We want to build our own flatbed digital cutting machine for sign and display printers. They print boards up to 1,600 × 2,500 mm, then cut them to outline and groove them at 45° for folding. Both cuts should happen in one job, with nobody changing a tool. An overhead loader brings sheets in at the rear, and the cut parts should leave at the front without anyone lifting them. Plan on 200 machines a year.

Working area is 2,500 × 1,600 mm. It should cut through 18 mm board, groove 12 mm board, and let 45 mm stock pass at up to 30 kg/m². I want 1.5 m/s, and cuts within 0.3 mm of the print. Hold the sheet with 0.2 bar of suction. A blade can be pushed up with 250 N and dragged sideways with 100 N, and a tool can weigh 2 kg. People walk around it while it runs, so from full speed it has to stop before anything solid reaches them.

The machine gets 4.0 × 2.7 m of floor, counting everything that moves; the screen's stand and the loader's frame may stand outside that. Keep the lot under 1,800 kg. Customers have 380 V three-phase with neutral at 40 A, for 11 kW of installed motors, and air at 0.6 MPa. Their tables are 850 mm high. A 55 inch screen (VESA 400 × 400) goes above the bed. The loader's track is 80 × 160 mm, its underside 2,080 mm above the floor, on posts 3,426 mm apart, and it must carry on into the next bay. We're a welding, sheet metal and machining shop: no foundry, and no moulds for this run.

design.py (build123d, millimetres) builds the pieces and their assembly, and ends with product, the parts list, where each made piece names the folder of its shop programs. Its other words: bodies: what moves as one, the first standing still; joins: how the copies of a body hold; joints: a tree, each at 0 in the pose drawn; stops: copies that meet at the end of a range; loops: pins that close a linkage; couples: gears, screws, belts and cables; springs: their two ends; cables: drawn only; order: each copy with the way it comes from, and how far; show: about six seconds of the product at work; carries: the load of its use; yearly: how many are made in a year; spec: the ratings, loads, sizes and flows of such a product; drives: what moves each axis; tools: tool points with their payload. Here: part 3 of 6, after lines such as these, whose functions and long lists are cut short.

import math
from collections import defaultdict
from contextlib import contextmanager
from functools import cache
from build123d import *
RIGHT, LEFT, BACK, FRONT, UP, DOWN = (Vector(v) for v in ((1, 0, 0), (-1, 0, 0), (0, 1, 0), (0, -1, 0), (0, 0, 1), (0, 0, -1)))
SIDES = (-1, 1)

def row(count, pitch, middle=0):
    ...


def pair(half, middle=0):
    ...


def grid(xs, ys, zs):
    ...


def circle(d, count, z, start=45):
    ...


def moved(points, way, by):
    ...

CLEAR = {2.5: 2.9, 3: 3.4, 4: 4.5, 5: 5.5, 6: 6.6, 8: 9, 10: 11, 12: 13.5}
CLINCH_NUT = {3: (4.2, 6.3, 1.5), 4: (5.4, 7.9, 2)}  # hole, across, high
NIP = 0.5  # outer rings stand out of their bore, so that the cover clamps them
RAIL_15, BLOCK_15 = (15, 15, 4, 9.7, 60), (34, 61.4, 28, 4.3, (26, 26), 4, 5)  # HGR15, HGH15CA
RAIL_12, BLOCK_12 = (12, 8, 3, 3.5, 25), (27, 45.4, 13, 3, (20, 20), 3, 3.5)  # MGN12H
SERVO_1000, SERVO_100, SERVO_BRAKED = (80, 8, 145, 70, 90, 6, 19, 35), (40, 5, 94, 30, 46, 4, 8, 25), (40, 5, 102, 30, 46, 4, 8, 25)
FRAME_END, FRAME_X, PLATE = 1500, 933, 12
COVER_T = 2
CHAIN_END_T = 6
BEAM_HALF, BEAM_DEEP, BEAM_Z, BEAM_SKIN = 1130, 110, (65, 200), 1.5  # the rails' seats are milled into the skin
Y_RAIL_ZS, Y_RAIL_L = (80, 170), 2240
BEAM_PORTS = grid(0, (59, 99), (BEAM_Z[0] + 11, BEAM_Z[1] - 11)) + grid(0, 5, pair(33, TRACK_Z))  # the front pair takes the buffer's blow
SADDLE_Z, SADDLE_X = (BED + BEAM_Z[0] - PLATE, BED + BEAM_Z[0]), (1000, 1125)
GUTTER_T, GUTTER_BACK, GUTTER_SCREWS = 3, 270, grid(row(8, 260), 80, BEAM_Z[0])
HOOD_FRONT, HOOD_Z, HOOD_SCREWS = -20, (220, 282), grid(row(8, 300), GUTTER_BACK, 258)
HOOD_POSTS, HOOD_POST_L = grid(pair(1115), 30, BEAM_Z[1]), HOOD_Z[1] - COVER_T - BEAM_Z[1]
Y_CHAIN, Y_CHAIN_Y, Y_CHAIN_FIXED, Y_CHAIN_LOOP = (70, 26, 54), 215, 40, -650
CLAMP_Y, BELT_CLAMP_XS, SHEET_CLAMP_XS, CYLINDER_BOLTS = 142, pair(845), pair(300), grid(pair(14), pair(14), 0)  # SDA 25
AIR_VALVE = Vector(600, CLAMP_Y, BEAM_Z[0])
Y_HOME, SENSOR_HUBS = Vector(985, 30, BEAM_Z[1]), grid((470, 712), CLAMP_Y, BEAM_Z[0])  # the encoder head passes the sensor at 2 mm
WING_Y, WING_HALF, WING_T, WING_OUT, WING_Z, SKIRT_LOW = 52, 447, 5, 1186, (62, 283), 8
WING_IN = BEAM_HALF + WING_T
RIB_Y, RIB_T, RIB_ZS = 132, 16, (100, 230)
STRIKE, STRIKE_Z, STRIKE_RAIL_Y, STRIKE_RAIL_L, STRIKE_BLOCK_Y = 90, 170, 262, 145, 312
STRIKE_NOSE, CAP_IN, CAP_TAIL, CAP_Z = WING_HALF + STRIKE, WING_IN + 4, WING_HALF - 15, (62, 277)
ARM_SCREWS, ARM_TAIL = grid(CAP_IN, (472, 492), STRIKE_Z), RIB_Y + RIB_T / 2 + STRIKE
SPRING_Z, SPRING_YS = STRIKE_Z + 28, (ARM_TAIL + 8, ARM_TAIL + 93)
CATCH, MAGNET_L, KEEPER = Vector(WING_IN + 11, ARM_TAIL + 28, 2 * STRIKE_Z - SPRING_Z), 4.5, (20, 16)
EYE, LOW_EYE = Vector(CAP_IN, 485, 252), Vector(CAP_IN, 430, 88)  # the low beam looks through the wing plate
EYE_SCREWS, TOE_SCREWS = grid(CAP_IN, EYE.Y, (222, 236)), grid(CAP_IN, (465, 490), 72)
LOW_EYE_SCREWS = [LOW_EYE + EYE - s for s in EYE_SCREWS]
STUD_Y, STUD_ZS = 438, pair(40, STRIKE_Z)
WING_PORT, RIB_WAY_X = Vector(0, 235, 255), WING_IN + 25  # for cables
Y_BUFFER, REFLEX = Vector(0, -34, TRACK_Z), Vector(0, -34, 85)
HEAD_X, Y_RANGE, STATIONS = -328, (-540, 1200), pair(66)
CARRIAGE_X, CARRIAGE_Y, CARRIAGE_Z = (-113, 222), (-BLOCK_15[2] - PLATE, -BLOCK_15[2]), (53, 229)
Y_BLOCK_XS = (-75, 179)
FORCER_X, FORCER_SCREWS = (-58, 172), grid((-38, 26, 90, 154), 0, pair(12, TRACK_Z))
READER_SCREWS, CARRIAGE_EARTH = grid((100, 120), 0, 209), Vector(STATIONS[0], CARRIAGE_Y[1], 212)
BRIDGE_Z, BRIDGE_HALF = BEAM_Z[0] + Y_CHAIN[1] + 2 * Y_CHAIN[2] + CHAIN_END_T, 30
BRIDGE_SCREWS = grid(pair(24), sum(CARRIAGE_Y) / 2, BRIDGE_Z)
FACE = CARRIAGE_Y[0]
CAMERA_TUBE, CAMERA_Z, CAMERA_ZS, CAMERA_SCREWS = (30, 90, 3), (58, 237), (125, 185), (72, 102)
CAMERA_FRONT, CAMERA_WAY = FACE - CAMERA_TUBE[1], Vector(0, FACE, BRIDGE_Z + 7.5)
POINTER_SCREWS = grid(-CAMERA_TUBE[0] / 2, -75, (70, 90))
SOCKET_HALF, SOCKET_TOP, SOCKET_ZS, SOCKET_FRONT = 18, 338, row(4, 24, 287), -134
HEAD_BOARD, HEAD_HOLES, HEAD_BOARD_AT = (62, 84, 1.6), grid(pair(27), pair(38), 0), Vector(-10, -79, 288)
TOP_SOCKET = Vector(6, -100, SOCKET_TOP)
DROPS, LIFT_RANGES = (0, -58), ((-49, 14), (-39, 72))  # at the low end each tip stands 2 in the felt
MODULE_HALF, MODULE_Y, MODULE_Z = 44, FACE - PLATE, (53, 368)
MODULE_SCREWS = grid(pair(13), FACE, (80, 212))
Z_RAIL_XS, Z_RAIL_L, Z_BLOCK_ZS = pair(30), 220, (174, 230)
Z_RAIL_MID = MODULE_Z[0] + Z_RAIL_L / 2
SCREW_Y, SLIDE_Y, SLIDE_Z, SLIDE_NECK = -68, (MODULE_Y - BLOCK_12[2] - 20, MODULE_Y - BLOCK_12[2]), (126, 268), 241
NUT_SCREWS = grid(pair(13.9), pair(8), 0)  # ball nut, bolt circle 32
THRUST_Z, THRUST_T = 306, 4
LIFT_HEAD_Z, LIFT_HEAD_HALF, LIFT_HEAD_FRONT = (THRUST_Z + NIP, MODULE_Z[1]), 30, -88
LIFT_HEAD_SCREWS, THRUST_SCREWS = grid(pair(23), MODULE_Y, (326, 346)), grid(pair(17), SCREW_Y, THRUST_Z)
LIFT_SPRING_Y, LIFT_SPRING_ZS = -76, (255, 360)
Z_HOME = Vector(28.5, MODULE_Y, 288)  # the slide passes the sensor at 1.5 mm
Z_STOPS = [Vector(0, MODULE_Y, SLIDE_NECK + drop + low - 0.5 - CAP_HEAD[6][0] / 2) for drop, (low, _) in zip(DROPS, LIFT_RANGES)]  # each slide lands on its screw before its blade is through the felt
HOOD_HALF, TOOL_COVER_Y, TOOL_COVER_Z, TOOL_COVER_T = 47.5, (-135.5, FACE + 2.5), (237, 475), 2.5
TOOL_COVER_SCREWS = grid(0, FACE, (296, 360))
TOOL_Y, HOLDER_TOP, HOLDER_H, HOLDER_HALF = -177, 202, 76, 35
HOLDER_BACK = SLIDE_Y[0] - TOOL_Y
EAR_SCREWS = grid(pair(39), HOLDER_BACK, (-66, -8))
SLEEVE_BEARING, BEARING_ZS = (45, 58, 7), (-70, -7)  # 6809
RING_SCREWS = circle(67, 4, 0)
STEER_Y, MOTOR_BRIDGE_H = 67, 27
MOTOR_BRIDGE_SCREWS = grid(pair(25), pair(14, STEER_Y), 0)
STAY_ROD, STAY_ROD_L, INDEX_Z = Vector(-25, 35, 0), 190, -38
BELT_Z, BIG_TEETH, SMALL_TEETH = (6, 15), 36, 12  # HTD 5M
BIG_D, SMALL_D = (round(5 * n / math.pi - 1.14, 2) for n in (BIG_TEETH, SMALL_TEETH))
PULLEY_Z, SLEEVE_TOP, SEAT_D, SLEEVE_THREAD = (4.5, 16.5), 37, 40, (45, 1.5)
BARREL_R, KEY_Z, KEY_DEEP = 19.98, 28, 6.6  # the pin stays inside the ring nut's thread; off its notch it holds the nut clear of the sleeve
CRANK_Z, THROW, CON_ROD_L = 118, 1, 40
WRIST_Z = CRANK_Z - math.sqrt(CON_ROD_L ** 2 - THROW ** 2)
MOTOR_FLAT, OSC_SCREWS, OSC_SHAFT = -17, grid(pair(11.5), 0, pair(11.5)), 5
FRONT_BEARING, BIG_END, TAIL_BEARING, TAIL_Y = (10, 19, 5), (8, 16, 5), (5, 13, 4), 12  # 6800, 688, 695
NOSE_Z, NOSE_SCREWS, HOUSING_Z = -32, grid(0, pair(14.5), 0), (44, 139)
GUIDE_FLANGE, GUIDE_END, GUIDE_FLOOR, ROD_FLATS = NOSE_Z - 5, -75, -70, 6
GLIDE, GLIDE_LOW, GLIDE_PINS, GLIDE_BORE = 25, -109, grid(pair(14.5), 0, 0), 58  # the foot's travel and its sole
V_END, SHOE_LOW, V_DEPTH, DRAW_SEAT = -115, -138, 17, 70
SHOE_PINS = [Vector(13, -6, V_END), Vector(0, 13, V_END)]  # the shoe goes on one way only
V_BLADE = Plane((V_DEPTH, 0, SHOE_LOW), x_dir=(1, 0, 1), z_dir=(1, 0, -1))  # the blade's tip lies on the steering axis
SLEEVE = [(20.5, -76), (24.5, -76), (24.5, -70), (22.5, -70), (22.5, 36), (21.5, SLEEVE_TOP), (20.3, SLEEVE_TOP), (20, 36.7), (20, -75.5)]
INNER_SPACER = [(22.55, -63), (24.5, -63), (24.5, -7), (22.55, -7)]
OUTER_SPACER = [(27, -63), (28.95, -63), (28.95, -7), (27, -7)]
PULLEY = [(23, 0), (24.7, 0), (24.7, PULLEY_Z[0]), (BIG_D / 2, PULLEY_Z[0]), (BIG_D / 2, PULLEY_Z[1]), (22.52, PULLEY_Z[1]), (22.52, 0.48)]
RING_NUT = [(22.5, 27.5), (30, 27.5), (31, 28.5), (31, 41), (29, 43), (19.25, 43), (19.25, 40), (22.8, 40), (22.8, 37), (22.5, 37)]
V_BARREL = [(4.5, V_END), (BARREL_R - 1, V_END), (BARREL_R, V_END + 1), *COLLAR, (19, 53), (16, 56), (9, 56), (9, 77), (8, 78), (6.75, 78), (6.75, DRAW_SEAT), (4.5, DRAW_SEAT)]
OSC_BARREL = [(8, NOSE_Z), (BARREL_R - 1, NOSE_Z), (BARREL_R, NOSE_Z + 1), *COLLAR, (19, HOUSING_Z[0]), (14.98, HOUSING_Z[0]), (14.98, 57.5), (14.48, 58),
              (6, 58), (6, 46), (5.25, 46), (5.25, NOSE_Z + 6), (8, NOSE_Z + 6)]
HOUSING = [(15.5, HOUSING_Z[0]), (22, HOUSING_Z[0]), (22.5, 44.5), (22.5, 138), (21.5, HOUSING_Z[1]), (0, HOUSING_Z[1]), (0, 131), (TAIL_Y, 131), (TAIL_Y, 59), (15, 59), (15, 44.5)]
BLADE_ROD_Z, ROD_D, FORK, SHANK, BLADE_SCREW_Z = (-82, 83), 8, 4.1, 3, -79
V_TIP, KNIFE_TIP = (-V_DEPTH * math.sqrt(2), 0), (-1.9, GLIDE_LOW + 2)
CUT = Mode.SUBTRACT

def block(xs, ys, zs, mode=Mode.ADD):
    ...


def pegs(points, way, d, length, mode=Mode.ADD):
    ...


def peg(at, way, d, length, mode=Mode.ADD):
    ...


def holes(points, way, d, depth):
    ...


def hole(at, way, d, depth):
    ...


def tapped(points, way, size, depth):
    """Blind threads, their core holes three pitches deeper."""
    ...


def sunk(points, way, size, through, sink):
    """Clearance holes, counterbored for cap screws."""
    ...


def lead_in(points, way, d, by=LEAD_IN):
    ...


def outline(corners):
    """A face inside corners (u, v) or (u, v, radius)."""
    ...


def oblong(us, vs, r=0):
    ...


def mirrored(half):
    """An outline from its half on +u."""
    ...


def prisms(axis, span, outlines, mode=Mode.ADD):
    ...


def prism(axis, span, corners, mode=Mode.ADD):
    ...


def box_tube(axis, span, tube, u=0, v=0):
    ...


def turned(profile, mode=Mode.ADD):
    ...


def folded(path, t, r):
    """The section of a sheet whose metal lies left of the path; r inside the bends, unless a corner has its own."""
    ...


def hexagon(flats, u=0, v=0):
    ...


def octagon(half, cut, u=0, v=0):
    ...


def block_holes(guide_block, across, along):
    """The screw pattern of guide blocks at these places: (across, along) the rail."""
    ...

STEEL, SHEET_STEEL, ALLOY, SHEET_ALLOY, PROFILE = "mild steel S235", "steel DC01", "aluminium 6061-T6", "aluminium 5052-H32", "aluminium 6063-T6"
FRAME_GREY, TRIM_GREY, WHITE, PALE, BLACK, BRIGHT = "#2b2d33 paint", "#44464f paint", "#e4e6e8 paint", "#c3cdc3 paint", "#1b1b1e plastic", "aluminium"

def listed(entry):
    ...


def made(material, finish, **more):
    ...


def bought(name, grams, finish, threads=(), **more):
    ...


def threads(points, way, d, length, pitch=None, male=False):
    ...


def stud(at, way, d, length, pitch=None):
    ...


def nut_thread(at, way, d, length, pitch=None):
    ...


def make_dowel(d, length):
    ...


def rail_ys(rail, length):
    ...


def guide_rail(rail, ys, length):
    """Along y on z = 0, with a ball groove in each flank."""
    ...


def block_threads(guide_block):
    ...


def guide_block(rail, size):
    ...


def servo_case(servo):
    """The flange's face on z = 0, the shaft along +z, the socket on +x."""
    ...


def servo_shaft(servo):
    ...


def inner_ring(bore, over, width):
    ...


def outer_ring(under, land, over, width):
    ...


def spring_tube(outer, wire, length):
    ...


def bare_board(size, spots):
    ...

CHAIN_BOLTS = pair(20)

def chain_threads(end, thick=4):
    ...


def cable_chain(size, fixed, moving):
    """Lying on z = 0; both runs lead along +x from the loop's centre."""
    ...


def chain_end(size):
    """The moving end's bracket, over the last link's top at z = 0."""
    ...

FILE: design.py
@bought("absolute magnetic encoder head in a metal case, 1 um, BiSS-C over RS-422, 5 V", 45, BLACK, threads(moved(READER_SCREWS, BACK, CARRIAGE_Y[1]), BACK, 3, 6))
def make_encoder_head():
    with BuildPart() as p:
        block((92, 128), (CARRIAGE_Y[1], 22), (BEAM_Z[1] + 2, BEAM_Z[1] + 16))
        holes(moved(READER_SCREWS, BACK, CARRIAGE_Y[1]), BACK, 3, 6)
    return p.part


GUTTER_LOW = BEAM_Z[0] - GUTTER_T
CLAMPS = grid(BELT_CLAMP_XS + SHEET_CLAMP_XS, CLAMP_Y, GUTTER_LOW)
GUTTER_UNIT_SCREWS, HOSE_WAY_X = [unit + Vector(x, 0, -GUTTER_T) for unit in (AIR_VALVE, *SENSOR_HUBS) for x in pair(30)], BELT_CLAMP_XS[1] + 55
Y_CHAIN_SCREWS = grid(Y_CHAIN_FIXED - 12, pair(CHAIN_BOLTS[1], Y_CHAIN_Y), GUTTER_LOW)


@made(SHEET_ALLOY, PALE)
def make_gutter():
    with BuildPart() as p:
        prism("x", pair(BEAM_HALF - 1), folded([(66, GUTTER_LOW), (GUTTER_BACK, GUTTER_LOW), (GUTTER_BACK, HOOD_Z[1] - 8)], GUTTER_T, 4))
        prisms("z", (GUTTER_LOW, BEAM_Z[0]), [oblong(sorted((s * (SADDLE_X[0] - 3), s * 1200)), (40, 258), 4) for s in SIDES], CUT)  # saddles and riser
        holes(GUTTER_SCREWS, DOWN, CLEAR[5], GUTTER_T)
        holes(CLAMPS, UP, 14, GUTTER_T)
        holes([c + b for c in CLAMPS for b in CYLINDER_BOLTS], UP, CLEAR[5], GUTTER_T)
        holes(Y_CHAIN_SCREWS + GUTTER_UNIT_SCREWS, UP, CLEAR[4], GUTTER_T)
        holes(grid(pair(HOSE_WAY_X), CLAMP_Y, GUTTER_LOW), UP, 20, GUTTER_T)
        holes(HOOD_SCREWS, FRONT, CLINCH_NUT[4][0], GUTTER_T)
    return p.part


@made(SHEET_ALLOY, PALE)
def make_beam_cover():
    back = GUTTER_BACK + COVER_T
    with BuildPart() as p:
        prism("x", pair(BEAM_HALF - 1), folded([(back, 245), (back, HOOD_Z[1], 3), (HOOD_FRONT, HOOD_Z[1], 8), (HOOD_FRONT, HOOD_Z[0])], COVER_T, 3))
        holes(HOOD_SCREWS, BACK, 5, COVER_T)
        holes(moved(HOOD_POSTS, UP, HOOD_POST_L), UP, 6.5, COVER_T)
    return p.part


@bought("hexagon spacer M5 x 80, male and female", 34, "zinc steel", stud((0, 0, 0), DOWN, 5, 8) + nut_thread((0, 0, HOOD_POST_L), DOWN, 5, 10))
def make_cover_post():
    with BuildPart() as p:
        prism("z", (0, HOOD_POST_L), hexagon(8))
        peg((0, 0, 0), DOWN, 5, 8)
        hole((0, 0, HOOD_POST_L), DOWN, 5, 10)
    return p.part


Y_CARRIER, Y_RUNS = "cable chain 18 x 62, R54, with end brackets", (Y_CHAIN_FIXED - Y_CHAIN_LOOP, HEAD_X + 12 - Y_CHAIN_LOOP)


@bought(Y_CARRIER, 900, BLACK, chain_threads(Y_RUNS[0]))
def make_y_chain():
    return cable_chain(Y_CHAIN, *Y_RUNS)


@bought(Y_CARRIER, 16, BLACK, chain_threads(0, CHAIN_END_T))
def make_y_chain_end():
    return chain_end(Y_CHAIN)


# feed clamps: compact cylinders, the case's lower face on z = 0, the rod along -z
def cylinder_case(length, mount):
    with BuildPart() as p:
        prism("z", (0, length), oblong(pair(20), pair(20), 5))
        hole((0, 0, 0), UP, 10.1, 12)
        hole((0, 0, 12), UP, 25, length - 18)
        holes(moved(CYLINDER_BOLTS, UP, mount), DOWN if mount else UP, 5, 10)
        pegs(grid(20, 0, (8, length - 8)), RIGHT, 9, 10)  # push-in fittings
    return p.part


def cylinder_rod(length):
    with BuildPart() as p:
        turned([(0, 10 - ROD_OUT), (2.5, 10 - ROD_OUT), (2.5, -ROD_OUT), (5, -ROD_OUT), (5, length - 19), (12.45, length - 19), (12.45, length - 6), (0, length - 6)])
    return p.part


SHORT_AIR, LONG_AIR = "compact air cylinder SDAS 25 x 10, 0.6 MPa", "compact air cylinder SDAS 25 x 60, 0.6 MPa"
SHORT_L, LONG_L, ROD_OUT, PAD_T = 41, 91, 6, 7  # the pads stand 8 and 52 over the felt: each reaches it with stroke to spare
ROD_END = nut_thread((0, 0, -ROD_OUT), UP, 5, 10)


@bought(SHORT_AIR, 140, BRIGHT, threads(moved(CYLINDER_BOLTS, UP, SHORT_L), DOWN, 5, 10))
def make_belt_cylinder():
    return cylinder_case(SHORT_L, SHORT_L)


@bought(SHORT_AIR, 35, "steel", ROD_END)
def make_belt_piston():
    return cylinder_rod(SHORT_L)


@bought(LONG_AIR, 260, BRIGHT, threads(CYLINDER_BOLTS, UP, 5, 10))
def make_sheet_cylinder():
    return cylinder_case(LONG_L, 0)


@bought(LONG_AIR, 60, "steel", ROD_END)
def make_sheet_piston():
    return cylinder_rod(LONG_L)


@bought("clamp pad 40, aluminium with ribbed rubber face, stud M5 x 8", 22, BRIGHT, stud((0, 0, 0), UP, 5, 8))
def make_clamp_pad():
    with BuildPart() as p:
        turned([(0, -PAD_T), (20, -PAD_T), (20, -3), (8, 0), (2.5, 0), (2.5, 8), (0, 8)])
    return p.part


@bought("twin solenoid valve 5/2, 24 V 2 x 2.5 W", 260, BRIGHT, threads(grid(pair(30), 0, 0), UP, 4, 8))
def make_air_valve():
    with BuildPart() as p:
        block(pair(40), pair(22), (0, 18))
        prisms("z", (18, 46), [oblong(pair(46), pair(9, y), 2) for y in pair(11)])
        holes(grid(pair(30), 0, 0), UP, 4, 8)
    return p.part


HUB_PORTS = grid(row(10, 12), 0, 30)


@bought("passive sensor distributor, ten keyed M8 sockets with two signals each, 24 V 4 A", 125, "yellow plastic", threads(grid(pair(30), 0, 0), UP, 4, 8))
def make_sensor_hub():
    with BuildPart() as p:
        prism("z", (0, 20), oblong(pair(62), pair(15), 4))
        pegs(HUB_PORTS, DOWN, 9, 10)
        holes(grid(pair(30), 0, 0), UP, 4, 8)
    return p.part


# ================================================================ safety wings; drawn for the right one
def to_wing(point):
    return Vector(0, point.Y - WING_Y, point.Z)


WING_PLATE_Z = (WING_Z[0], WING_Z[1] - COVER_T)
STRIKE_RAIL_YS = rail_ys(RAIL_12, STRIKE_RAIL_L)
KEEPER_AT = Vector(WING_IN, CATCH.Y + MAGNET_L + KEEPER[1] / 2, CATCH.Z)


@made(ALLOY, "#8a8c90 paint")
def make_wing_plate():
    """The same plate on both sides: its holes go through."""
    def through(points, d):
        holes([Vector(-WING_T / 2, s.Y, s.Z) for s in points], RIGHT, d, WING_T)

    def both(ys, zs):
        return [Vector(0, s * h.Y, h.Z) for s in SIDES for h in grid(0, ys, zs)]
    with BuildPart() as p:
        prism("x", pair(WING_T / 2), oblong(pair(WING_HALF), WING_PLATE_Z, 2))
        through([to_wing(b) for b in BEAM_PORTS], CLEAR[6])
        through(both(RIB_Y, RIB_ZS), CLEAR[5])
        through(both(tuple(STRIKE_RAIL_Y + y for y in STRIKE_RAIL_YS), STRIKE_Z), 3)
        through(both(KEEPER_AT.Y, KEEPER_AT.Z) + both(SPRING_YS[1], SPRING_Z), 4)
        through([to_wing(Y_BUFFER)], CLEAR[8])
        through([to_wing(REFLEX)], 12)  # M12 x 1
        through([to_wing(WING_PORT)], 20)
        through(both(LOW_EYE.Y, LOW_EYE.Z), 8)
        through(both(STUD_Y, STUD_ZS), 5)
    return p.part


SKIRT_T = 3
RIB_X, RIB_Z = (WING_IN, WING_OUT - COVER_T), (SKIRT_LOW + SKIRT_T, WING_PLATE_Z[1])
SKIRT_SCREWS, WING_COVER_ZS = grid(WING_IN + 22, 0, SKIRT_LOW), (90, 250)


@made(ALLOY, BRIGHT)
def make_wing_rib():
    with BuildPart() as p:
        prism("y", pair(RIB_T / 2), [(RIB_X[0] + 1, RIB_Z[0]), (RIB_X[1] - 6, RIB_Z[0]), (RIB_X[1] - 6, WING_Z[0] + 2), (RIB_X[1], WING_Z[0] + 8), (RIB_X[1], RIB_Z[1] - 5),
                                     (RIB_X[1] - 5, RIB_Z[1]), (RIB_X[0], RIB_Z[1]), (RIB_X[0], WING_Z[0] + 4), (RIB_X[0] + 1, WING_Z[0] + 2)])
        hole((RIB_WAY_X, -RIB_T / 2, WING_PORT.Z), BACK, 18, RIB_T)
        tapped(grid(RIB_X[0], 0, RIB_ZS), RIGHT, 5, 10)
        tapped(grid(RIB_X[1], 0, (WING_COVER_ZS[0] - 8, WING_COVER_ZS[1] - 40)), LEFT, 4, 10)
        tapped(moved(SKIRT_SCREWS, UP, SKIRT_T), UP, 5, 12)
    return p.part


WING_COVER_SCREWS = grid(WING_OUT, pair(RIB_Y), (WING_COVER_ZS[0] - 8, WING_COVER_ZS[1] - 40))


@made(SHEET_ALLOY, "#b9bcbe paint")
def make_wing_cover():
    with BuildPart() as p:
        prism("y", pair(WING_HALF), folded([(WING_OUT, WING_Z[0] + 0.5), (WING_OUT, WING_Z[1]), (BEAM_HALF, WING_Z[1])], COVER_T, 3))
        holes(WING_COVER_SCREWS, LEFT, CLEAR[4], COVER_T)
    return p.part


SKIRT_SECTION = folded([(BEAM_HALF + 1, WING_Z[0] - 0.3), (BEAM_HALF + 1, SKIRT_LOW), (WING_OUT, SKIRT_LOW), (WING_OUT, WING_Z[0] - 0.3)], SKIRT_T, 1)


@made(PROFILE, "#1d1d20 paint")
def make_wing_skirt():
    with BuildPart() as p:
        prism("y", pair(WING_HALF), SKIRT_SECTION)
        holes([s + BACK * y for s in SKIRT_SCREWS for y in pair(RIB_Y)], UP, CLEAR[5], SKIRT_T)
    return p.part


CAP_OUT, NOSE_R = WING_OUT - 5, 3
NOSE_TIP = STRIKE_NOSE + (NOSE_R + COVER_T) * (1 / math.tan(math.radians(15)) - 1)
CAP_KNEE = NOSE_TIP - (CAP_OUT - CAP_IN) / math.tan(math.radians(30))


def wedge(inset, tail):
    """The cap in plan, so far inside its outer face."""
    tip, knee = NOSE_TIP - inset / math.tan(math.radians(15)), CAP_KNEE - inset * math.tan(math.radians(15))
    return [(CAP_IN + inset, tail), (CAP_OUT - inset, tail), (CAP_OUT - inset, knee, NOSE_R + COVER_T - inset), (CAP_IN + inset, tip, NOSE_R + COVER_T - inset)]


def strike_cap():
    wall = (CAP_IN, CAP_IN + COVER_T)
    prism("z", CAP_Z, folded([(CAP_OUT, CAP_TAIL), (CAP_OUT, CAP_KNEE), (CAP_IN, NOSE_TIP), (CAP_IN, CAP_TAIL)], COVER_T, NOSE_R))
    prism("x", wall, [(CAP_TAIL, CAP_Z[0]), (LOW_EYE.Y - 15, CAP_Z[0], 3), (LOW_EYE.Y - 15, LOW_EYE.Z + 38, 3), (CAP_TAIL, LOW_EYE.Z + 38)])  # carries the low switch
    prism("x", wall, oblong(pair(20, EYE.Y), pair(8, EYE.Z), 8), CUT)
    hole(LOW_EYE, RIGHT, 12, COVER_T)
    holes(ARM_SCREWS + EYE_SCREWS + LOW_EYE_SCREWS + TOE_SCREWS, RIGHT, CLEAR[3], COVER_T)


@made(SHEET_ALLOY, "#b3aa9c paint")
def make_strike_cap():
    with BuildPart() as p:
        strike_cap()
    return p.part


@made(SHEET_ALLOY, "#b3aa9c paint")
def make_strike_cap_mirrored():
    with BuildPart() as p:
        strike_cap()
        mirror(about=Plane.XZ, mode=Mode.REPLACE)
    return p.part


@made(SHEET_ALLOY, "#b3aa9c paint")
def make_strike_lid():
    with BuildPart() as p:
        prism("z", pair(COVER_T / 2), wedge(0, CAP_TAIL))
    return p.part


def strike_toe():
    prism("z", (SKIRT_LOW + 5, CAP_Z[0]), wedge(0, WING_HALF - 2))
    prism("z", (CAP_Z[0], CAP_Z[0] + 20), wedge(COVER_T + 0.05, WING_HALF - 2))
    tapped(moved(TOE_SCREWS, RIGHT, COVER_T), RIGHT, 3, 9)


@made("acetal (POM)", BLACK)
def make_strike_toe():
    with BuildPart() as p:
        strike_toe()
    return p.part


@made("acetal (POM)", BLACK)
def make_strike_toe_mirrored():
    with BuildPart() as p:
        strike_toe()
        mirror(about=Plane.XZ, mode=Mode.REPLACE)
    return p.part


ARM_X = (WING_IN + BLOCK_12[2], WING_IN + BLOCK_12[2] + 7)
ARM_BLOCK_SCREWS = grid(ARM_X[1], *block_holes(BLOCK_12, (0,), (STRIKE_BLOCK_Y,))[::-1])


@made(ALLOY, BRIGHT)
def make_strike_arm():
    """The cap's moving base, about its middle height."""
    lug, end = SPRING_Z - STRIKE_Z, ARM_SCREWS[1].Y + 8
    half, thick = [(ARM_TAIL, lug + 8), (CATCH.Y, lug + 8), (CATCH.Y, 15, 6), (end, 15)], ARM_X[1] - ARM_X[0]
    with BuildPart() as p:
        prism("x", ARM_X, [*half, *[(c[0], -c[1], *c[2:]) for c in reversed(half)]])
        block((CAP_IN + COVER_T, ARM_X[0]), (ARM_SCREWS[0].Y - 8, end), pair(15))
        prisms("x", (CAP_IN + COVER_T, ARM_X[0]), [oblong((CATCH.Y - 12, CATCH.Y), pair(6, z)) for z in pair(lug)])
        tapped(grid(CATCH.X, CATCH.Y, pair(lug)), FRONT, 3, 8)
        holes(ARM_BLOCK_SCREWS, LEFT, CLEAR[3], thick)
        holes(grid(ARM_X[1], SPRING_YS[0], pair(lug)), LEFT, 4, thick)
        holes(grid(ARM_X[1], tuple(s.Y for s in ARM_SCREWS), 0), LEFT, 3, ARM_X[1] - CAP_IN)
    return p.part


@bought("pot magnet 10 x 4.5, 25 N, stud M3 x 7", 3, "zinc steel", stud((0, 0, 0), DOWN, 3, 7))
def make_cap_magnet():
    """With the spring it holds 28 N, against 8 N from the cap's own mass at 1 g."""
    with BuildPart() as p:
        turned([(0, -7), (1.5, -7), (1.5, 0), (5, 0), (5, MAGNET_L), (0, MAGNET_L)])
    return p.part


@made(STEEL, "zinc steel")
def make_keeper():
    """The cap's outer stop, and the iron for its magnet."""
    with BuildPart() as p:
        block(pair(KEEPER[0] / 2), pair(KEEPER[1] / 2), pair(KEEPER[1] / 2))
        hole((-KEEPER[0] / 2, 0, 0), RIGHT, CLEAR[4], KEEPER[0])
    return p.part


@bought("push-in glide stud, nylon, for a 5 mm hole", 1, "white plastic", material="PA6")
def make_glide_stud():
    """Keeps the cap off the wing plate."""
    with BuildPart() as p:
        turned([(0, -WING_T - 1.5), (2, -WING_T - 1.5), (2.8, -WING_T - 0.1), (2.45, -WING_T - 0.1), (2.45, 0), (4, 0), (4, 2.5), (3, 3.5), (0, 3.5)])
        block(pair(0.6), pair(3), (-WING_T - 1.5, 0), CUT)
    return p.part


STRIKE_GUIDE, LIFT_GUIDE = "miniature linear guide MGN12 x 145 with one H block", "miniature linear guide MGN12 x 220 with two H blocks"


@bought(STRIKE_GUIDE, 95, "steel")
def make_strike_rail():
    return guide_rail(RAIL_12, STRIKE_RAIL_YS, STRIKE_RAIL_L)


@bought(STRIKE_GUIDE, 54, "steel", block_threads(BLOCK_12))
def make_strike_block():
    return guide_block(RAIL_12, BLOCK_12)


def post(length):
    with BuildPart() as p:
        turned([(0, -5), (2, -5), (2, 0), (3, 0), (3, length - 6), (2.2, length - 6), (2.2, length - 4), (3, length - 4), (3, length), (0, length)])  # the hook lies in the groove
    return p.part


@bought("spring anchor post 6 x 12, M4", 3, "steel", stud((0, 0, 0), DOWN, 4, 5))
def make_short_post():
    return post(12)


@bought("spring anchor post 6 x 32, M4", 7, "steel", stud((0, 0, 0), DOWN, 4, 5))
def make_long_post():
    return post(32)


STRIKE_SPRING, LIFT_SPRING = (8, 0.7), (12, 0.9)  # outside, wire
STRIKE_SPRING_L = SPRING_YS[1] - SPRING_YS[0] - 6


@made("spring steel", "steel")
def make_strike_spring():
    return spring_tube(*STRIKE_SPRING, STRIKE_SPRING_L)

@bought("laser through-beam safety switch, 24 V, 5 m, 1 ms, emitter or receiver", 25, BLACK, threads([Vector(COVER_T, 0, s.Z - EYE.Z) for s in EYE_SCREWS], RIGHT, 3, 7))
def make_beam_switch():
    with BuildPart() as p:
        block((COVER_T, 16), pair(13), (-36, 12))
        hole((COVER_T, 0, 0), RIGHT, 10, 1)
        holes([Vector(COVER_T, 0, s.Z - EYE.Z) for s in EYE_SCREWS], RIGHT, 3, 7)
    return p.part


@bought("reflective photoelectric switch M12 x 1, 24 V", 25, BLACK, stud((0, 0, 0), DOWN, 12, WING_T, 1))
def make_reflex_switch():
    with BuildPart() as p:
        turned([(0, -WING_T), (6, -WING_T), (6, 0), (8.5, 0), (8.5, 4), (6, 4), (6, 24), (0, 24)])
    return p.part


@bought("cellular polyurethane buffer 40 x 30, 42 J, steel faces, stud M8 x 16", 60, "black rubber", stud((0, 0, 0), DOWN, 8, 16))
def make_y_buffer():
    with BuildPart() as p:
        turned([(0, -16), (4, -16), (4, 0), (20, 0), (20, 30, 3), (0, 30)])
    return p.part


@bought("reflector 12 x 30, self-adhesive", 2, "#c0281e plastic")
def make_reflector():
    with BuildPart() as p:
        block(pair(1), pair(6), pair(15))
    return p.part


# ================================================================ carriage, camera and sockets
Y_BLOCK_SCREWS = grid(block_holes(BLOCK_15, Y_RAIL_ZS, Y_BLOCK_XS)[1], FACE, block_holes(BLOCK_15, Y_RAIL_ZS, Y_BLOCK_XS)[0])


@made(ALLOY, "#d3dadd paint")
def make_carriage_plate():
    (left, right), (low, top) = CARRIAGE_X, CARRIAGE_Z
    with BuildPart() as p:
        prism("y", CARRIAGE_Y, [(left, low), (right, low), (right, top), (200, top, 6), (200, top + 8), (142, top + 8), (142, top, 6),
                                (BRIDGE_HALF + 6, top), (BRIDGE_HALF + 6, BRIDGE_Z, 5), (-BRIDGE_HALF - 6, BRIDGE_Z, 5), (-BRIDGE_HALF - 6, top), (left, top)])
        sunk(Y_BLOCK_SCREWS, BACK, 4, PLATE, 4.5)
        sunk(moved(FORCER_SCREWS, BACK, FACE), BACK, 5, PLATE, 5.5)
        sunk(moved(READER_SCREWS, BACK, FACE), BACK, 3, PLATE, 4)
        holes([s + RIGHT * x for x in STATIONS for s in MODULE_SCREWS] + grid(0, FACE, CAMERA_ZS) + grid(133, FACE, (92, 190)), BACK, 5, PLATE)  # the last two are the spare station's
        hole(CARRIAGE_EARTH, FRONT, 5, PLATE)
        tapped(BRIDGE_SCREWS, DOWN, 4, 10)
    return p.part


BRIDGE_CHAIN_SCREWS = grid(0, pair(CHAIN_BOLTS[1], Y_CHAIN_Y), BRIDGE_Z)


@made("stainless steel 304", "steel")
def make_cable_bridge():
    with BuildPart() as p:
        prism("z", (BRIDGE_Z, BRIDGE_Z + 3), [(-BRIDGE_HALF, FACE + 0.5), (BRIDGE_HALF, FACE + 0.5), (BRIDGE_HALF, Y_CHAIN_Y - 60, 5), (12, Y_CHAIN_Y - 40, 5), (12, Y_CHAIN_Y + 35, 5), (-BRIDGE_HALF, Y_CHAIN_Y + 35, 5)])
        holes(BRIDGE_SCREWS + BRIDGE_CHAIN_SCREWS, UP, CLEAR[4], 3)
    return p.part


SOCKET_FOOT = Vector(0, CAMERA_FRONT, CAMERA_Z[1] - 12)


@made(ALLOY, BRIGHT)
def make_camera_post():
    w, deep, wall = CAMERA_TUBE
    with BuildPart() as p:
        box_tube("z", CAMERA_Z, CAMERA_TUBE, 0, FACE - deep / 2)
        holes(grid(0, FACE, CAMERA_ZS), FRONT, CLEAR[5], wall)
        holes(grid(0, CAMERA_FRONT, CAMERA_ZS), BACK, 10, wall)
        holes(grid(0, CAMERA_FRONT, CAMERA_SCREWS) + [SOCKET_FOOT], BACK, CLEAR[3], wall)
        holes(POINTER_SCREWS, RIGHT, CLEAR[3], wall)
        hole(CAMERA_WAY, FRONT, 8, wall)  # for the camera's cable
    return p.part


CAMERA_Y = CAMERA_FRONT + CAMERA_TUBE[2]


@bought("registration camera with lens and ring light, Gigabit Ethernet, fed by its cable (PoE) 3 W", 90, BLACK, threads(grid(0, CAMERA_Y, CAMERA_SCREWS), BACK, 3, 6))
def make_camera():
    with BuildPart() as p:
        prism("z", (62, 110), oblong(pair(11.5), (CAMERA_Y, CAMERA_Y + 26), 4))
        peg((0, CAMERA_Y + 13, 62), DOWN, 22, 9)
        hole((0, CAMERA_Y + 13, 53), UP, 12, 3)
        holes(grid(0, CAMERA_Y, CAMERA_SCREWS), BACK, 3, 6)
    return p.part


@bought("laser pointer, class 2, 5 V 1 mW", 20, BLACK, threads(moved(POINTER_SCREWS, RIGHT, CAMERA_TUBE[2]), RIGHT, 3, 6))
def make_pointer():
    inside = CAMERA_TUBE[2] - CAMERA_TUBE[0] / 2
    with BuildPart() as p:
        block((inside, inside + 16), pair(8, POINTER_SCREWS[0].Y), (60, 98))
        holes(moved(POINTER_SCREWS, RIGHT, CAMERA_TUBE[2]), RIGHT, 3, 6)
    return p.part


HEAD_BOARD_PLACE = Plane(HEAD_BOARD_AT, x_dir=BACK, z_dir=RIGHT).location
HEAD_BOSSES = [HEAD_BOARD_AT + Vector(0, h.X, h.Y) for h in HEAD_HOLES]


@made("PA12", PALE)
def make_socket_housing():
    wall, half, low = 2.5, SOCKET_HALF, CAMERA_Z[1]
    with BuildPart() as p:
        prism("z", (low, SOCKET_TOP), [(-half, FACE), (-half, SOCKET_FRONT, 3), (half, SOCKET_FRONT, 3), (half, FACE)])
        prism("z", (low - 20, low), oblong(pair(11.8), (CAMERA_Y, FACE - CAMERA_TUBE[2] - 0.2), 3.2))
        block(pair(half - wall), (SOCKET_FRONT + wall, FACE - wall), (low + wall, SOCKET_TOP - wall), CUT)
        block((0, half), (-120, FACE - wall), (low + wall, SOCKET_TOP - wall), CUT)  # the right tool cover shuts this side
        block(pair(9.3), (CAMERA_Y + 13, FACE - 6), (low - 20, low + wall), CUT)
        block((-4, half - wall), (FACE - wall, FACE), (low + 6, SOCKET_TOP - 8), CUT)  # cables
        hole(TOP_SOCKET, DOWN, 12.3, wall)
        pegs(HEAD_BOSSES, LEFT, 7, half + HEAD_BOARD_AT.X - 1)
        holes(HEAD_BOSSES, LEFT, 2.3, 7)
        holes(grid(0, SOCKET_FRONT, SOCKET_ZS), BACK, 12.3, wall)
        hole(SOCKET_FOOT + BACK * CAMERA_TUBE[2], BACK, 2.3, 11)
    return p.part


@bought("panel socket M12, L-coded, 4 poles, 24 V 16 A", 14, "steel", stud((0, 0, 0), DOWN, 12, 13, 1))
def make_tool_socket():
    with BuildPart() as p:
        turned([(0, -13), (6, -13), (6, 0), (8.5, 0), (8.5, 3), (4.5, 3), (4.5, -6), (0, -6)])
    return p.part


@bought("plug for M12 socket, L-coded, 4 poles, 24 V 16 A", 12, BLACK)
def make_tool_plug():
    with BuildPart() as p:
        turned([(0, -5.5), (4.5, -5.5), (4.5, 3), (6.5, 3), (6.5, 16), (3.5, 22), (0, 22)])
    return p.part


@made("FR4", "green plastic")
def make_head_board():
    return bare_board(HEAD_BOARD, HEAD_HOLES)


# ================================================================ tool module
Z_RAIL_YS = rail_ys(RAIL_12, Z_RAIL_L)


@made(ALLOY, BRIGHT)
def make_module_plate():
    def front(points):
        return [Vector(s.X, MODULE_Y, s.Z) for s in points]
    with BuildPart() as p:
        block(pair(MODULE_HALF), (MODULE_Y, FACE), MODULE_Z)
        sunk(front(MODULE_SCREWS), BACK, 5, PLATE, 5.5)
        holes(grid(Z_RAIL_XS, MODULE_Y, tuple(Z_RAIL_MID + z for z in Z_RAIL_YS)) + [Z_HOME + UP * z for z in pair(8)], BACK, 3, PLATE)
        holes(LIFT_HEAD_SCREWS, BACK, 5, PLATE)
        holes(front(TOOL_COVER_SCREWS), BACK, 4, PLATE)
        holes(Z_STOPS, BACK, 6, PLATE)
    return p.part


@bought(LIFT_GUIDE, 145, "steel")
def make_z_rail():
    return guide_rail(RAIL_12, Z_RAIL_YS, Z_RAIL_L)


@bought(LIFT_GUIDE, 54, "steel", block_threads(BLOCK_12))
def make_z_block():
    return guide_block(RAIL_12, BLOCK_12)


Z_BLOCK_SCREWS = grid(block_holes(BLOCK_12, Z_RAIL_XS, Z_BLOCK_ZS)[0], SLIDE_Y[0], block_holes(BLOCK_12, Z_RAIL_XS, Z_BLOCK_ZS)[1])
NUT_SEAT, NUT_L = Vector(0, SCREW_Y, SLIDE_Z[1]), 26


@made(ALLOY, BRIGHT)
def make_slide():
    with BuildPart() as p:
        prism("y", SLIDE_Y, mirrored([(MODULE_HALF, SLIDE_Z[0]), (MODULE_HALF, SLIDE_NECK + 5), (LIFT_HEAD_HALF, SLIDE_NECK + 5, 4), (LIFT_HEAD_HALF, SLIDE_Z[1])]))
        prism("y", (SLIDE_Y[1], MODULE_Y - 2), mirrored([(15, SLIDE_NECK), (15, SLIDE_NECK + 13, 3), (21, SLIDE_NECK + 13), (21, SLIDE_Z[1])]))  # between the upper blocks
        prism("y", (SCREW_Y - 8, SLIDE_Y[1]), oblong(pair(8), (SLIDE_Z[0] - 10, SLIDE_NECK), 6), CUT)
        hole(NUT_SEAT, DOWN, 22.1, NUT_L + 0.5)
        hole(NUT_SEAT, DOWN, 14, NUT_L + 10)
        lead_in([NUT_SEAT], DOWN, 22.1)
        tapped([NUT_SEAT + s for s in NUT_SCREWS], DOWN, 4, 10)
        sunk(Z_BLOCK_SCREWS, BACK, 3, 20, 11)
        tapped([Vector(e.X, SLIDE_Y[0], HOLDER_TOP + e.Z) for e in EAR_SCREWS], BACK, 4, 12)
        tapped(grid(-LIFT_HEAD_HALF, LIFT_SPRING_Y, LIFT_SPRING_ZS[0]), RIGHT, 4, 7)
    return p.part


LIFT_SERVO_TURN = -45
WINDOW_W, WINDOW_Z = 19, (THRUST_Z + 15, THRUST_Z + 55)


@made(ALLOY, BRIGHT)
def make_lift_head():
    top, low = Vector(0, SCREW_Y, LIFT_HEAD_Z[1]), Vector(0, SCREW_Y, THRUST_Z)
    with BuildPart() as p:
        block(pair(LIFT_HEAD_HALF), (LIFT_HEAD_FRONT, MODULE_Y), LIFT_HEAD_Z)
        hole(low, UP, 22, 14)
        lead_in([low + UP * NIP], UP, 22)
        hole(low, UP, 18, 16)
        hole(top, DOWN, 24, LIFT_HEAD_Z[1] - THRUST_Z - 16)
        hole(top, DOWN, SERVO_100[3], 3)
        tapped([top + RIGHT * x for x in pair(SERVO_100[4] / 2)], DOWN, 4, 9)
        tapped(moved(THRUST_SCREWS, UP, NIP), UP, 3, 8)
        sunk([Vector(s.X, LIFT_HEAD_FRONT, s.Z) for s in LIFT_HEAD_SCREWS], BACK, 5, MODULE_Y - LIFT_HEAD_FRONT, 6)
        prism("y", (LIFT_HEAD_FRONT, LIFT_HEAD_FRONT + 13), oblong(pair(WINDOW_W / 2), WINDOW_Z, WINDOW_W / 2), CUT)  # a straight key reaches both screws of the coupling and that of the lock nut
        tapped(grid(-LIFT_HEAD_HALF, LIFT_SPRING_Y, LIFT_SPRING_ZS[1]), RIGHT, 4, 7)
    return p.part


@made("stainless steel 304", "steel")
def make_thrust_plate():
    with BuildPart() as p:
        prism("z", (THRUST_Z - THRUST_T, THRUST_Z), oblong(pair(23), pair(15, SCREW_Y), 6))
        hole((0, SCREW_Y, THRUST_Z), DOWN, 18, THRUST_T)
        holes(THRUST_SCREWS, DOWN, CLEAR[3], THRUST_T)
    return p.part


BALL_SCREW, THRUST_BEARING, SMALL_SERVO = "ball screw 12 x 5 x 200 with flanged nut 22, ends machined", "angular-contact ball bearing 708, 8 x 22 x 7", "AC servo motor 230 V 100 W, 0.32 N m, with 17-bit encoder"


@bought(BALL_SCREW, 155, "steel", stud((0, 0, THRUST_Z + 14), UP, 8, 8, 1))
def make_ball_screw():
    with BuildPart() as p:
        turned([(0, THRUST_Z - 165), (6, THRUST_Z - 165), (6, THRUST_Z), (4, THRUST_Z), (4, THRUST_Z + 22), (3, THRUST_Z + 22), (3, THRUST_Z + 35), (0, THRUST_Z + 35)])
    return p.part


@bought(BALL_SCREW, 110, "steel")
def make_ball_nut():
    with BuildPart() as p:
        peg((0, 0, 0), UP, 42, 8)
        block(pair(21), pair(14.5), (0, 8), Mode.INTERSECT)
        peg((0, 0, 0), DOWN, 22, NUT_L)
        hole((0, 0, 8), DOWN, 12.1, NUT_L + 8)
        holes(NUT_SCREWS, UP, CLEAR[4], 8)
    return p.part


@bought(THRUST_BEARING, 4, "steel")
def make_thrust_inner():
    return inner_ring(8, 12.5, 7)


@bought(THRUST_BEARING, 8, "steel")
def make_thrust_outer():
    return outer_ring(12.7, 18.5, 22, 7)


@bought("bearing lock nut M8 x 1, 14 x 6.5, with its set screw", 6, "blackened steel", nut_thread((0, 0, 0), UP, 8, 6.5, 1))
def make_thrust_nut():
    with BuildPart() as p:
        peg((0, 0, 0), UP, 12, 1)
        prism("z", (1, 6.5), hexagon(14))
        hole((0, 0, 0), UP, 8, 6.5)
    return p.part


@bought("flexible clamp coupling 20 x 26, bores 6 and 8", 20, BRIGHT)
def make_coupling():
    with BuildPart() as p:
        turned([(3, 0), (10, 0), (10, 9), (8.5, 9), (8.5, 17), (10, 17), (10, 26), (4, 26), (4, 13), (3, 13)])
    return p.part


@bought(SMALL_SERVO, 460, "#1d1d20 paint")
def make_small_servo():
    return servo_case(SERVO_100)


@bought(SMALL_SERVO, 28, "steel")
def make_small_servo_shaft():
    return servo_shaft(SERVO_100)


BRAKED_SERVO = "AC servo motor 230 V 100 W, 0.32 N m, with 17-bit encoder and spring-set holding brake 24 V, 0.38 N m"


@bought(BRAKED_SERVO, 610, "#1d1d20 paint")
def make_lift_servo():
    """Its brake holds 470 N at the slide, against 75 N of slide, holder and heaviest tool."""
    return servo_case(SERVO_BRAKED)


@bought(BRAKED_SERVO, 30, "steel")
def make_lift_servo_shaft():
    return servo_shaft(SERVO_BRAKED)


LIFT_SPRING_LS = tuple(LIFT_SPRING_ZS[1] - LIFT_SPRING_ZS[0] - drop - 6 for drop in DROPS)


@made("spring steel", "steel")
def make_left_lift_spring():
    return spring_tube(*LIFT_SPRING, LIFT_SPRING_LS[0])


@made("spring steel", "steel")
def make_right_lift_spring():
    return spring_tube(*LIFT_SPRING, LIFT_SPRING_LS[1])


COVER_PORTS = grid(pair(30), FACE, 392)


@made("PA12", PALE)
def make_tool_cover():
    (front, back), (low, top) = TOOL_COVER_Y, TOOL_COVER_Z
    with BuildPart() as p:
        for inset, mode in ((0, Mode.ADD), (TOOL_COVER_T, CUT)):
            half, ease = HOOD_HALF - inset, inset * math.tan(math.radians(22.5))
            plan = mirrored([(half - 12 + ease, front + inset, 8 - inset), (half, front + 12 + inset - ease, 8 - inset), (half, back - inset, 3 - inset)])
            shell = Solid.extrude(Plane.XY.offset(low) * outline(plan), UP * (top - inset - low))
            crown = Solid.extrude(Plane.YZ.offset(-HOOD_HALF) * outline([(front + inset, low), (back, low), (back, top - inset), (front + inset, top - inset, 16 - inset)]), RIGHT * 2 * HOOD_HALF)
            add(shell & crown, mode=mode)
        holes(TOOL_COVER_SCREWS, BACK, CLEAR[4], TOOL_COVER_T)
        holes(COVER_PORTS, BACK, 22, TOOL_COVER_T)
    return p.part


# ================================================================ holder and steering
@made(ALLOY, "#b4b6b2 paint")
def make_holder():
    half, neck, ear = HOLDER_HALF, 30, HOLDER_BACK - 10
    with BuildPart() as p:
        prism("z", (-HOLDER_H, -NIP), mirrored([(half - 11, -half, 12), (half, 11 - half, 12), (half, 25, 12), (neck, 34, 12), (neck, ear, 5), (MODULE_HALF, ear), (MODULE_HALF, HOLDER_BACK)]))
        hole((0, 0, 0), DOWN, SLEEVE_BEARING[1], -BEARING_ZS[0])
        hole((0, 0, 0), DOWN, 54, HOLDER_H)
        lead_in([DOWN * NIP], DOWN, SLEEVE_BEARING[1])
        hole((0, STEER_Y - 3, 0), DOWN, 25, HOLDER_H)  # lightens it
        tapped(moved(RING_SCREWS, DOWN, NIP), DOWN, 3, 8)
        tapped(moved(MOTOR_BRIDGE_SCREWS, DOWN, NIP), DOWN, 4, 12)
        tapped([STAY_ROD + DOWN * NIP], DOWN, 5, 12)
        holes(EAR_SCREWS, FRONT, CLEAR[4], 10)
        hole((-half, 0, INDEX_Z), RIGHT, 5, 7)
    return p.part


SLEEVE_BEARING_NAME = "thin-section ball bearing 6809-2RS, 45 x 58 x 7, sealed"


@bought(SLEEVE_BEARING_NAME, 16, "steel")
def make_sleeve_inner():
    return inner_ring(SLEEVE_BEARING[0], 49.5, SLEEVE_BEARING[2])


@bought(SLEEVE_BEARING_NAME, 24, "steel")
def make_sleeve_outer():
    return outer_ring(49.7, 54, *SLEEVE_BEARING[1:])


@made("alloy steel 42CrMo4", "steel", threads=stud((0, 0, SLEEVE_TOP), DOWN, SLEEVE_THREAD[0], 22, SLEEVE_THREAD[1]))
def make_sleeve():
    with BuildPart() as p:
        turned(SLEEVE)
        prism("y", (0, 25), oblong(pair(1.55), (KEY_Z - 2, SLEEVE_TOP + 5), 1.55), CUT)  # takes the tool's pin
    return p.part


@made(STEEL, "blackened steel")
def make_inner_spacer():
    with BuildPart() as p:
        turned(INNER_SPACER)
        hole((-20, 0, INDEX_Z), LEFT, 5.5, 6)  # the index mark
    return p.part


@made(ALLOY, BRIGHT)
def make_outer_spacer():
    with BuildPart() as p:
        turned(OUTER_SPACER)
        hole((-25, 0, INDEX_Z), LEFT, 6.6, 6)
    return p.part


@bought("inductive sensor M5, range 1.5 mm, 24 V PNP", 3, "steel", stud((0, 0, 0), DOWN, 5, 9.5))
def make_index_sensor():
    with BuildPart() as p:
        turned([(0, -9.5), (2.5, -9.5), (2.5, 0), (4, 0), (4, 5), (0, 5)])
    return p.part


@made("stainless steel 304", "blackened steel")
def make_bearing_ring():
    with BuildPart() as p:
        prism("z", (0, 3), [(c[0], c[1], 6) for c in octagon(33.5, 13)])
        hole((0, 0, 0), UP, 54, 3)
        holes(RING_SCREWS, UP, CLEAR[3], 3)
    return p.part


def belt_grooves(d, count, span):
    """HTD 5M: a groove 3.2 wide and 2.1 deep for each tooth."""
    groove = outline(oblong((d / 2 - 2.1, d / 2 + 4), pair(1.6), 1.6))
    prisms("z", span, [groove.moved(Rot(0, 0, 360 * (k + 0.5) / count)) for k in range(count)], CUT)


@made(ALLOY, "black anodised aluminium")
def make_big_pulley():
    with BuildPart() as p:
        turned(PULLEY)
        hole((0, -20, sum(PULLEY_Z) / 2), FRONT, 3, 10)
        belt_grooves(BIG_D, BIG_TEETH, PULLEY_Z)
    return p.part


@bought("timing pulley HTD 5M, 12 teeth, bore 8, flanged, with clamp hub", 12, BRIGHT)
def make_small_pulley():
    span = (BELT_Z[0] - 0.7, BELT_Z[1] + 0.7)
    with BuildPart() as p:
        peg((0, 0, span[0]), UP, SMALL_D, span[1] - span[0])
        belt_grooves(SMALL_D, SMALL_TEETH, span)
        pegs(grid(0, 0, (span[0] - 1, span[1])), UP, 23, 1)
        peg((0, 0, span[1]), UP, 14, 7)
        hole((0, 0, 0), UP, SERVO_100[6], 30)
    return p.part


@bought("timing belt HTD 260-5M-9", 10, "black rubber", material="rubber")
def make_steering_belt():
    """Its nips lie under the lock nut and the motor bridge, 12.5 apart; only its smooth back is open, between the light beams."""
    lean = math.asin((BIG_D - SMALL_D) / 2 / STEER_Y)

    def loop(out):
        big, small = BIG_D / 2 + out, SMALL_D / 2 + out
        a, b = (big * math.cos(lean), big * math.sin(lean)), (small * math.cos(lean), STEER_Y + small * math.sin(lean))
        return Wire([Edge.make_line(a, b), Edge.make_three_point_arc(b, (0, STEER_Y + small), (-b[0], b[1])), Edge.make_line((-b[0], b[1]), (-a[0], a[1])), Edge.make_three_point_arc((-a[0], a[1]), (0, -big), a)])
    with BuildPart() as p:
        prism("z", BELT_Z, Face(loop(1.7), [loop(0.02)]))  # its teeth are left out
    return p.part


@bought("lock nut KM9, M45 x 1.5", 119, "blackened steel", nut_thread((0, 0, 0), UP, SLEEVE_THREAD[0], 10, SLEEVE_THREAD[1]))
def make_lock_nut():
    with BuildPart() as p:
        turned([(22.5, 0), (28, 0), (32.5, 2.5), (32.5, 10), (22.5, 10)])
        prisms("z", (0, 10), [outline(oblong((30, 34), pair(3))).moved(Rot(0, 0, 45 + 90 * k)) for k in range(4)], CUT)
    return p.part


@made("alloy steel 42CrMo4", "blackened steel", threads=nut_thread((0, 0, RING_NUT[0][1]), UP, SLEEVE_THREAD[0], 10, SLEEVE_THREAD[1]))
def make_ring_nut():
    with BuildPart() as p:
        turned(RING_NUT)
        for spot in circle(62, 4, 34):  # for a hook spanner
            hole(spot, Vector(-spot.X, -spot.Y, 0).normalized(), 4.5, 4)
    return p.part


STEER_SCREWS = circle(SERVO_100[4], 2, MOTOR_BRIDGE_H)


@made(ALLOY, BRIGHT)
def make_motor_bridge():
    top = Vector(0, STEER_Y, MOTOR_BRIDGE_H)
    with BuildPart() as p:
        block(pair(30), pair(22, STEER_Y), (-NIP, MOTOR_BRIDGE_H))
        block(pair(20.5), pair(22, STEER_Y), (-NIP, MOTOR_BRIDGE_H - 8), CUT)
        hole(top, DOWN, SERVO_100[3], 8)
        holes([s + BACK * STEER_Y for s in STEER_SCREWS], DOWN, 4, 8)
        holes(moved(MOTOR_BRIDGE_SCREWS, UP, MOTOR_BRIDGE_H), DOWN, 5.5, MOTOR_BRIDGE_H + NIP)  # the play tensions the belt
    return p.part


# ================================================================ tools
def key_hole():
    hole((0, BARREL_R, KEY_Z), FRONT, 2.99, KEY_DEEP)


@made("aluminium 7075-T6", "dark grey anodised aluminium")
def make_v_barrel():
    with BuildPart() as p:
        turned(V_BARREL)
        key_hole()
        holes(SHOE_PINS, UP, 3.99, 8)
    return p.part


V_BLADE_W, V_BLADE_HOLES = 18, grid(9, pair(4.5, -9), 0)
V_BLADE_SCREWS = [V_BLADE.from_local_coords(h) for h in V_BLADE_HOLES]


@made(ALLOY, "black anodised aluminium")
def make_v_shoe():
    """The blade lies on a seat at 45 degrees behind the front cheek, which takes its drag."""
    top, back = V_END - 6, V_BLADE_W + 1
    with BuildPart() as p:
        prism("y", (-12, back), [(-22, SHOE_LOW), (44, SHOE_LOW), (44, top), (19, top, 4), (19, V_END), (-7, V_END), (-7, top, 4), (-22, SHOE_LOW + 2)])
        prism("y", (0, back), [(V_DEPTH, SHOE_LOW), (V_DEPTH + 30, SHOE_LOW), (V_DEPTH + 30, SHOE_LOW + 30)], CUT)
        tapped([Vector(0, 0, V_END)], DOWN, 8, 17)
        holes(SHOE_PINS, DOWN, 4.02, 5)
        tapped(V_BLADE_SCREWS, -V_BLADE.z_dir, 3, 6)
    return p.part


@bought("V-cut blade, carbide, 1 x 18 x 40, edge bevelled", 4.5, "steel")
def make_v_blade():
    """It mitres board up to 16 thick."""
    heel = Vector(0, -V_BLADE_W)
    edge = Vector(*V_TIP) - heel
    with BuildPart() as p:
        prism("z", (0, 1), [V_TIP, (heel.X, heel.Y), (16, heel.Y), (16, 0)])
        extrude(Plane(heel, x_dir=edge.cross(UP), z_dir=edge) * outline([(0, 0), (0, 1), (3, 1)]), 40, both=True, mode=CUT)
        holes(V_BLADE_HOLES, UP, CLEAR[3], 1)
    return p.part


@made("aluminium 7075-T6", "dark grey anodised aluminium")
def make_knife_barrel():
    with BuildPart() as p:
        turned(OSC_BARREL)
        key_hole()
        tapped(moved(NOSE_SCREWS, UP, NOSE_Z), UP, 3, 8)
        holes(moved(GLIDE_PINS, UP, NOSE_Z), UP, 7.5, GLIDE_BORE)
    return p.part


HOUSING_SCREWS = grid(pair(22.5), 0, 51)


@made("brass C360", "brass")
def make_crank_housing():
    flat = Vector(0, MOTOR_FLAT, CRANK_Z)
    with BuildPart() as p:
        turned(HOUSING)
        block(pair(25), (-25, MOTOR_FLAT), (CRANK_Z - 17, HOUSING_Z[1]), CUT)
        hole(flat, BACK, FRONT_BEARING[1] + 0.02, -MOTOR_FLAT)
        hole(flat, BACK, TAIL_BEARING[1] + 0.02, TAIL_Y + TAIL_BEARING[2] - MOTOR_FLAT)
        hole(flat, BACK, 10.5, 40)  # the big end is lined up through it
        tapped([flat + s for s in OSC_SCREWS], BACK, 2.5, 7)
        tapped([Vector(0, 0, HOUSING_Z[1])], DOWN, 8, 8)
        for spot in HOUSING_SCREWS:
            hole(spot, LEFT * math.copysign(1, spot.X), 4, 8)
    return p.part


KNIFE_MOTOR, SLIP_RING = "brushless motor 28 x 20, 24 V 100 W, 5.2 A, 15.6 A peak, 12000 rpm, shaft 5, with speed controller and two-wire enable input", "slip ring, two ways of 24 V 16 A and two for signals, with torque arm"


@bought(KNIFE_MOTOR, 65, "#2a2030 paint")
def make_knife_motor():
    with BuildPart() as p:
        prism("z", (-2, 0), oblong(pair(15), pair(15), 3))
        turned([(0, 0), (14, 0), (14, -20, 2), (0, -20)])
        hole((0, 0, 0), DOWN, OSC_SHAFT + 0.1, 14)
        hole((0, 0, 0), DOWN, 16.5, 1)
        holes([Vector(s.X, s.Z, 0) for s in OSC_SCREWS], DOWN, CLEAR[2.5], 2)
    return p.part


@bought(KNIFE_MOTOR, 3.7, "steel")
def make_knife_motor_shaft():
    with BuildPart() as p:
        peg((0, 0, -13.9), UP, OSC_SHAFT, 23.9)
    return p.part


# from the motor's flange: the front bearing's shoulder, both ends of the crank pin, the end of the tail
ECCENTRIC_Z = (FRONT_BEARING[2], *pair(BIG_END[2] / 2, -MOTOR_FLAT), TAIL_Y + TAIL_BEARING[2] - MOTOR_FLAT)
JOURNAL, CRANK_PIN, TAIL, ECCENTRIC_SCREW = FRONT_BEARING[0] + 0.006, BIG_END[0] - 0.02, TAIL_BEARING[0] - 0.02, Vector(-6.5, 0, 7.5)  # 10 k5; pin and tail slide in, in retaining compound


@made("alloy steel 42CrMo4", "steel")
def make_eccentric():
    """It runs in a bearing on each side of the crank, and centres the motor, whose screws are drawn up last."""
    shoulder, pin, pin_end, end = ECCENTRIC_Z
    with BuildPart() as p:
        turned([(0, 0), (JOURNAL / 2 - 0.3, 0), (JOURNAL / 2, 0.3), (JOURNAL / 2, shoulder), (6.4, shoulder), (6.4, pin - 0.5), (0, pin - 0.5)])
        with Locations((THROW, 0)):
            add(revolve(Plane.XZ * outline([(0, pin - 0.5), (5.2, pin - 0.5), (5.2, pin), (CRANK_PIN / 2, pin), (CRANK_PIN / 2, pin_end - 0.4), (CRANK_PIN / 2 - 0.4, pin_end), (0, pin_end)]), Axis.Z, mode=Mode.PRIVATE))
        turned([(0, pin_end), (TAIL / 2, pin_end), (TAIL / 2, end - 0.6), (TAIL / 2 - 0.6, end), (0, end)])
        hole((0, 0, 0), UP, OSC_SHAFT, 10.8)
        hole(ECCENTRIC_SCREW, RIGHT, 3, 5)  # the set screw stands against the throw
    return p.part


WRIST_BUSH = (4, 7, 4)


@made("aluminium 7075-T6", BRIGHT)
def make_con_rod():
    wide = BIG_END[2]
    with BuildPart() as p:
        peg((0, 0, -wide / 2), UP, 20.5, wide)
        peg((0, -CON_ROD_L, -wide / 2), UP, 10, wide)
        block(pair(5), (-CON_ROD_L, 0), pair(wide / 2))
        fillet([e for e in p.edges().filter_by(Axis.Z) if -11 < e.center().Y < -7], 4)
        hole((0, 0, -wide / 2), UP, BIG_END[1] - 0.01, wide)
        hole((0, -CON_ROD_L, -wide / 2), UP, WRIST_BUSH[1] - 0.01, wide)
        for z in pair(WRIST_BUSH[2] / 2 + 0.5):  # the small end runs in the rod's fork
            block(pair(6), (-CON_ROD_L - 6, 8 - CON_ROD_L), pair(0.5, z), CUT)
    return p.part


@bought("oil-filled sintered bronze bush 4 x 7 x 4", 0.7, "brass", material="sintered bronze")
def make_wrist_bush():
    bore, over, long = WRIST_BUSH
    with BuildPart() as p:
        turned(oblong((bore / 2 + 0.01, over / 2), pair(long / 2)))
    return p.part


@bought("hardened and ground dowel pin ISO 8734, 4 x 8", 0.8, "steel", material="bearing steel 100Cr6")
def make_wrist_pin():
    return make_dowel(WRIST_BUSH[0], ROD_D)


@listed({"bought": "BEARING 688 2RS"})
def make_crank_inner():
    return inner_ring(BIG_END[0], 10.6, BIG_END[2])


@listed({"bought": "BEARING 688 2RS"})
def make_crank_outer():
    return outer_ring(10.8, 13.8, *BIG_END[1:])


@listed({"bought": "BEARING 6800 2RS"})
def make_front_inner():
    return inner_ring(FRONT_BEARING[0], 12.9, FRONT_BEARING[2])


@listed({"bought": "BEARING 6800 2RS"})
def make_front_outer():
    return outer_ring(13.1, 16.5, *FRONT_BEARING[1:])


@listed({"bought": "BEARING 695 2RS"})
def make_tail_inner():
    return inner_ring(TAIL_BEARING[0], 7.6, TAIL_BEARING[2])


@listed({"bought": "BEARING 695 2RS"})
def make_tail_outer():
    return outer_ring(7.8, 10.8, *TAIL_BEARING[1:])


FORK_LOW, FLATS_TOP, WRIST_SEAT = WRIST_Z - 7.5, GUIDE_FLOOR + 1.5, WRIST_BUSH[0] - 0.02


@made("steel C45", "steel")
def make_blade_rod():
    low, top = BLADE_ROD_Z
    with BuildPart() as p:
        peg((0, 0, low), UP, ROD_D, top - low)
        hole((0, 0, low), UP, SHANK, 14)
        for s in SIDES:  # the flats run in the guide's slot, and keep the blade's heading
            block((s * ROD_FLATS / 2, s * ROD_D), pair(ROD_D), (low, FLATS_TOP), CUT)
        prism("x", pair(5), oblong(pair(FORK / 2), (FORK_LOW, top + 5), FORK / 2), CUT)
        hole((0, -6, WRIST_Z), BACK, WRIST_SEAT, 12)
        hole((0, -5, BLADE_SCREW_Z), BACK, 2.5, 10)  # tapped through: the blade goes in either way round
    return p.part
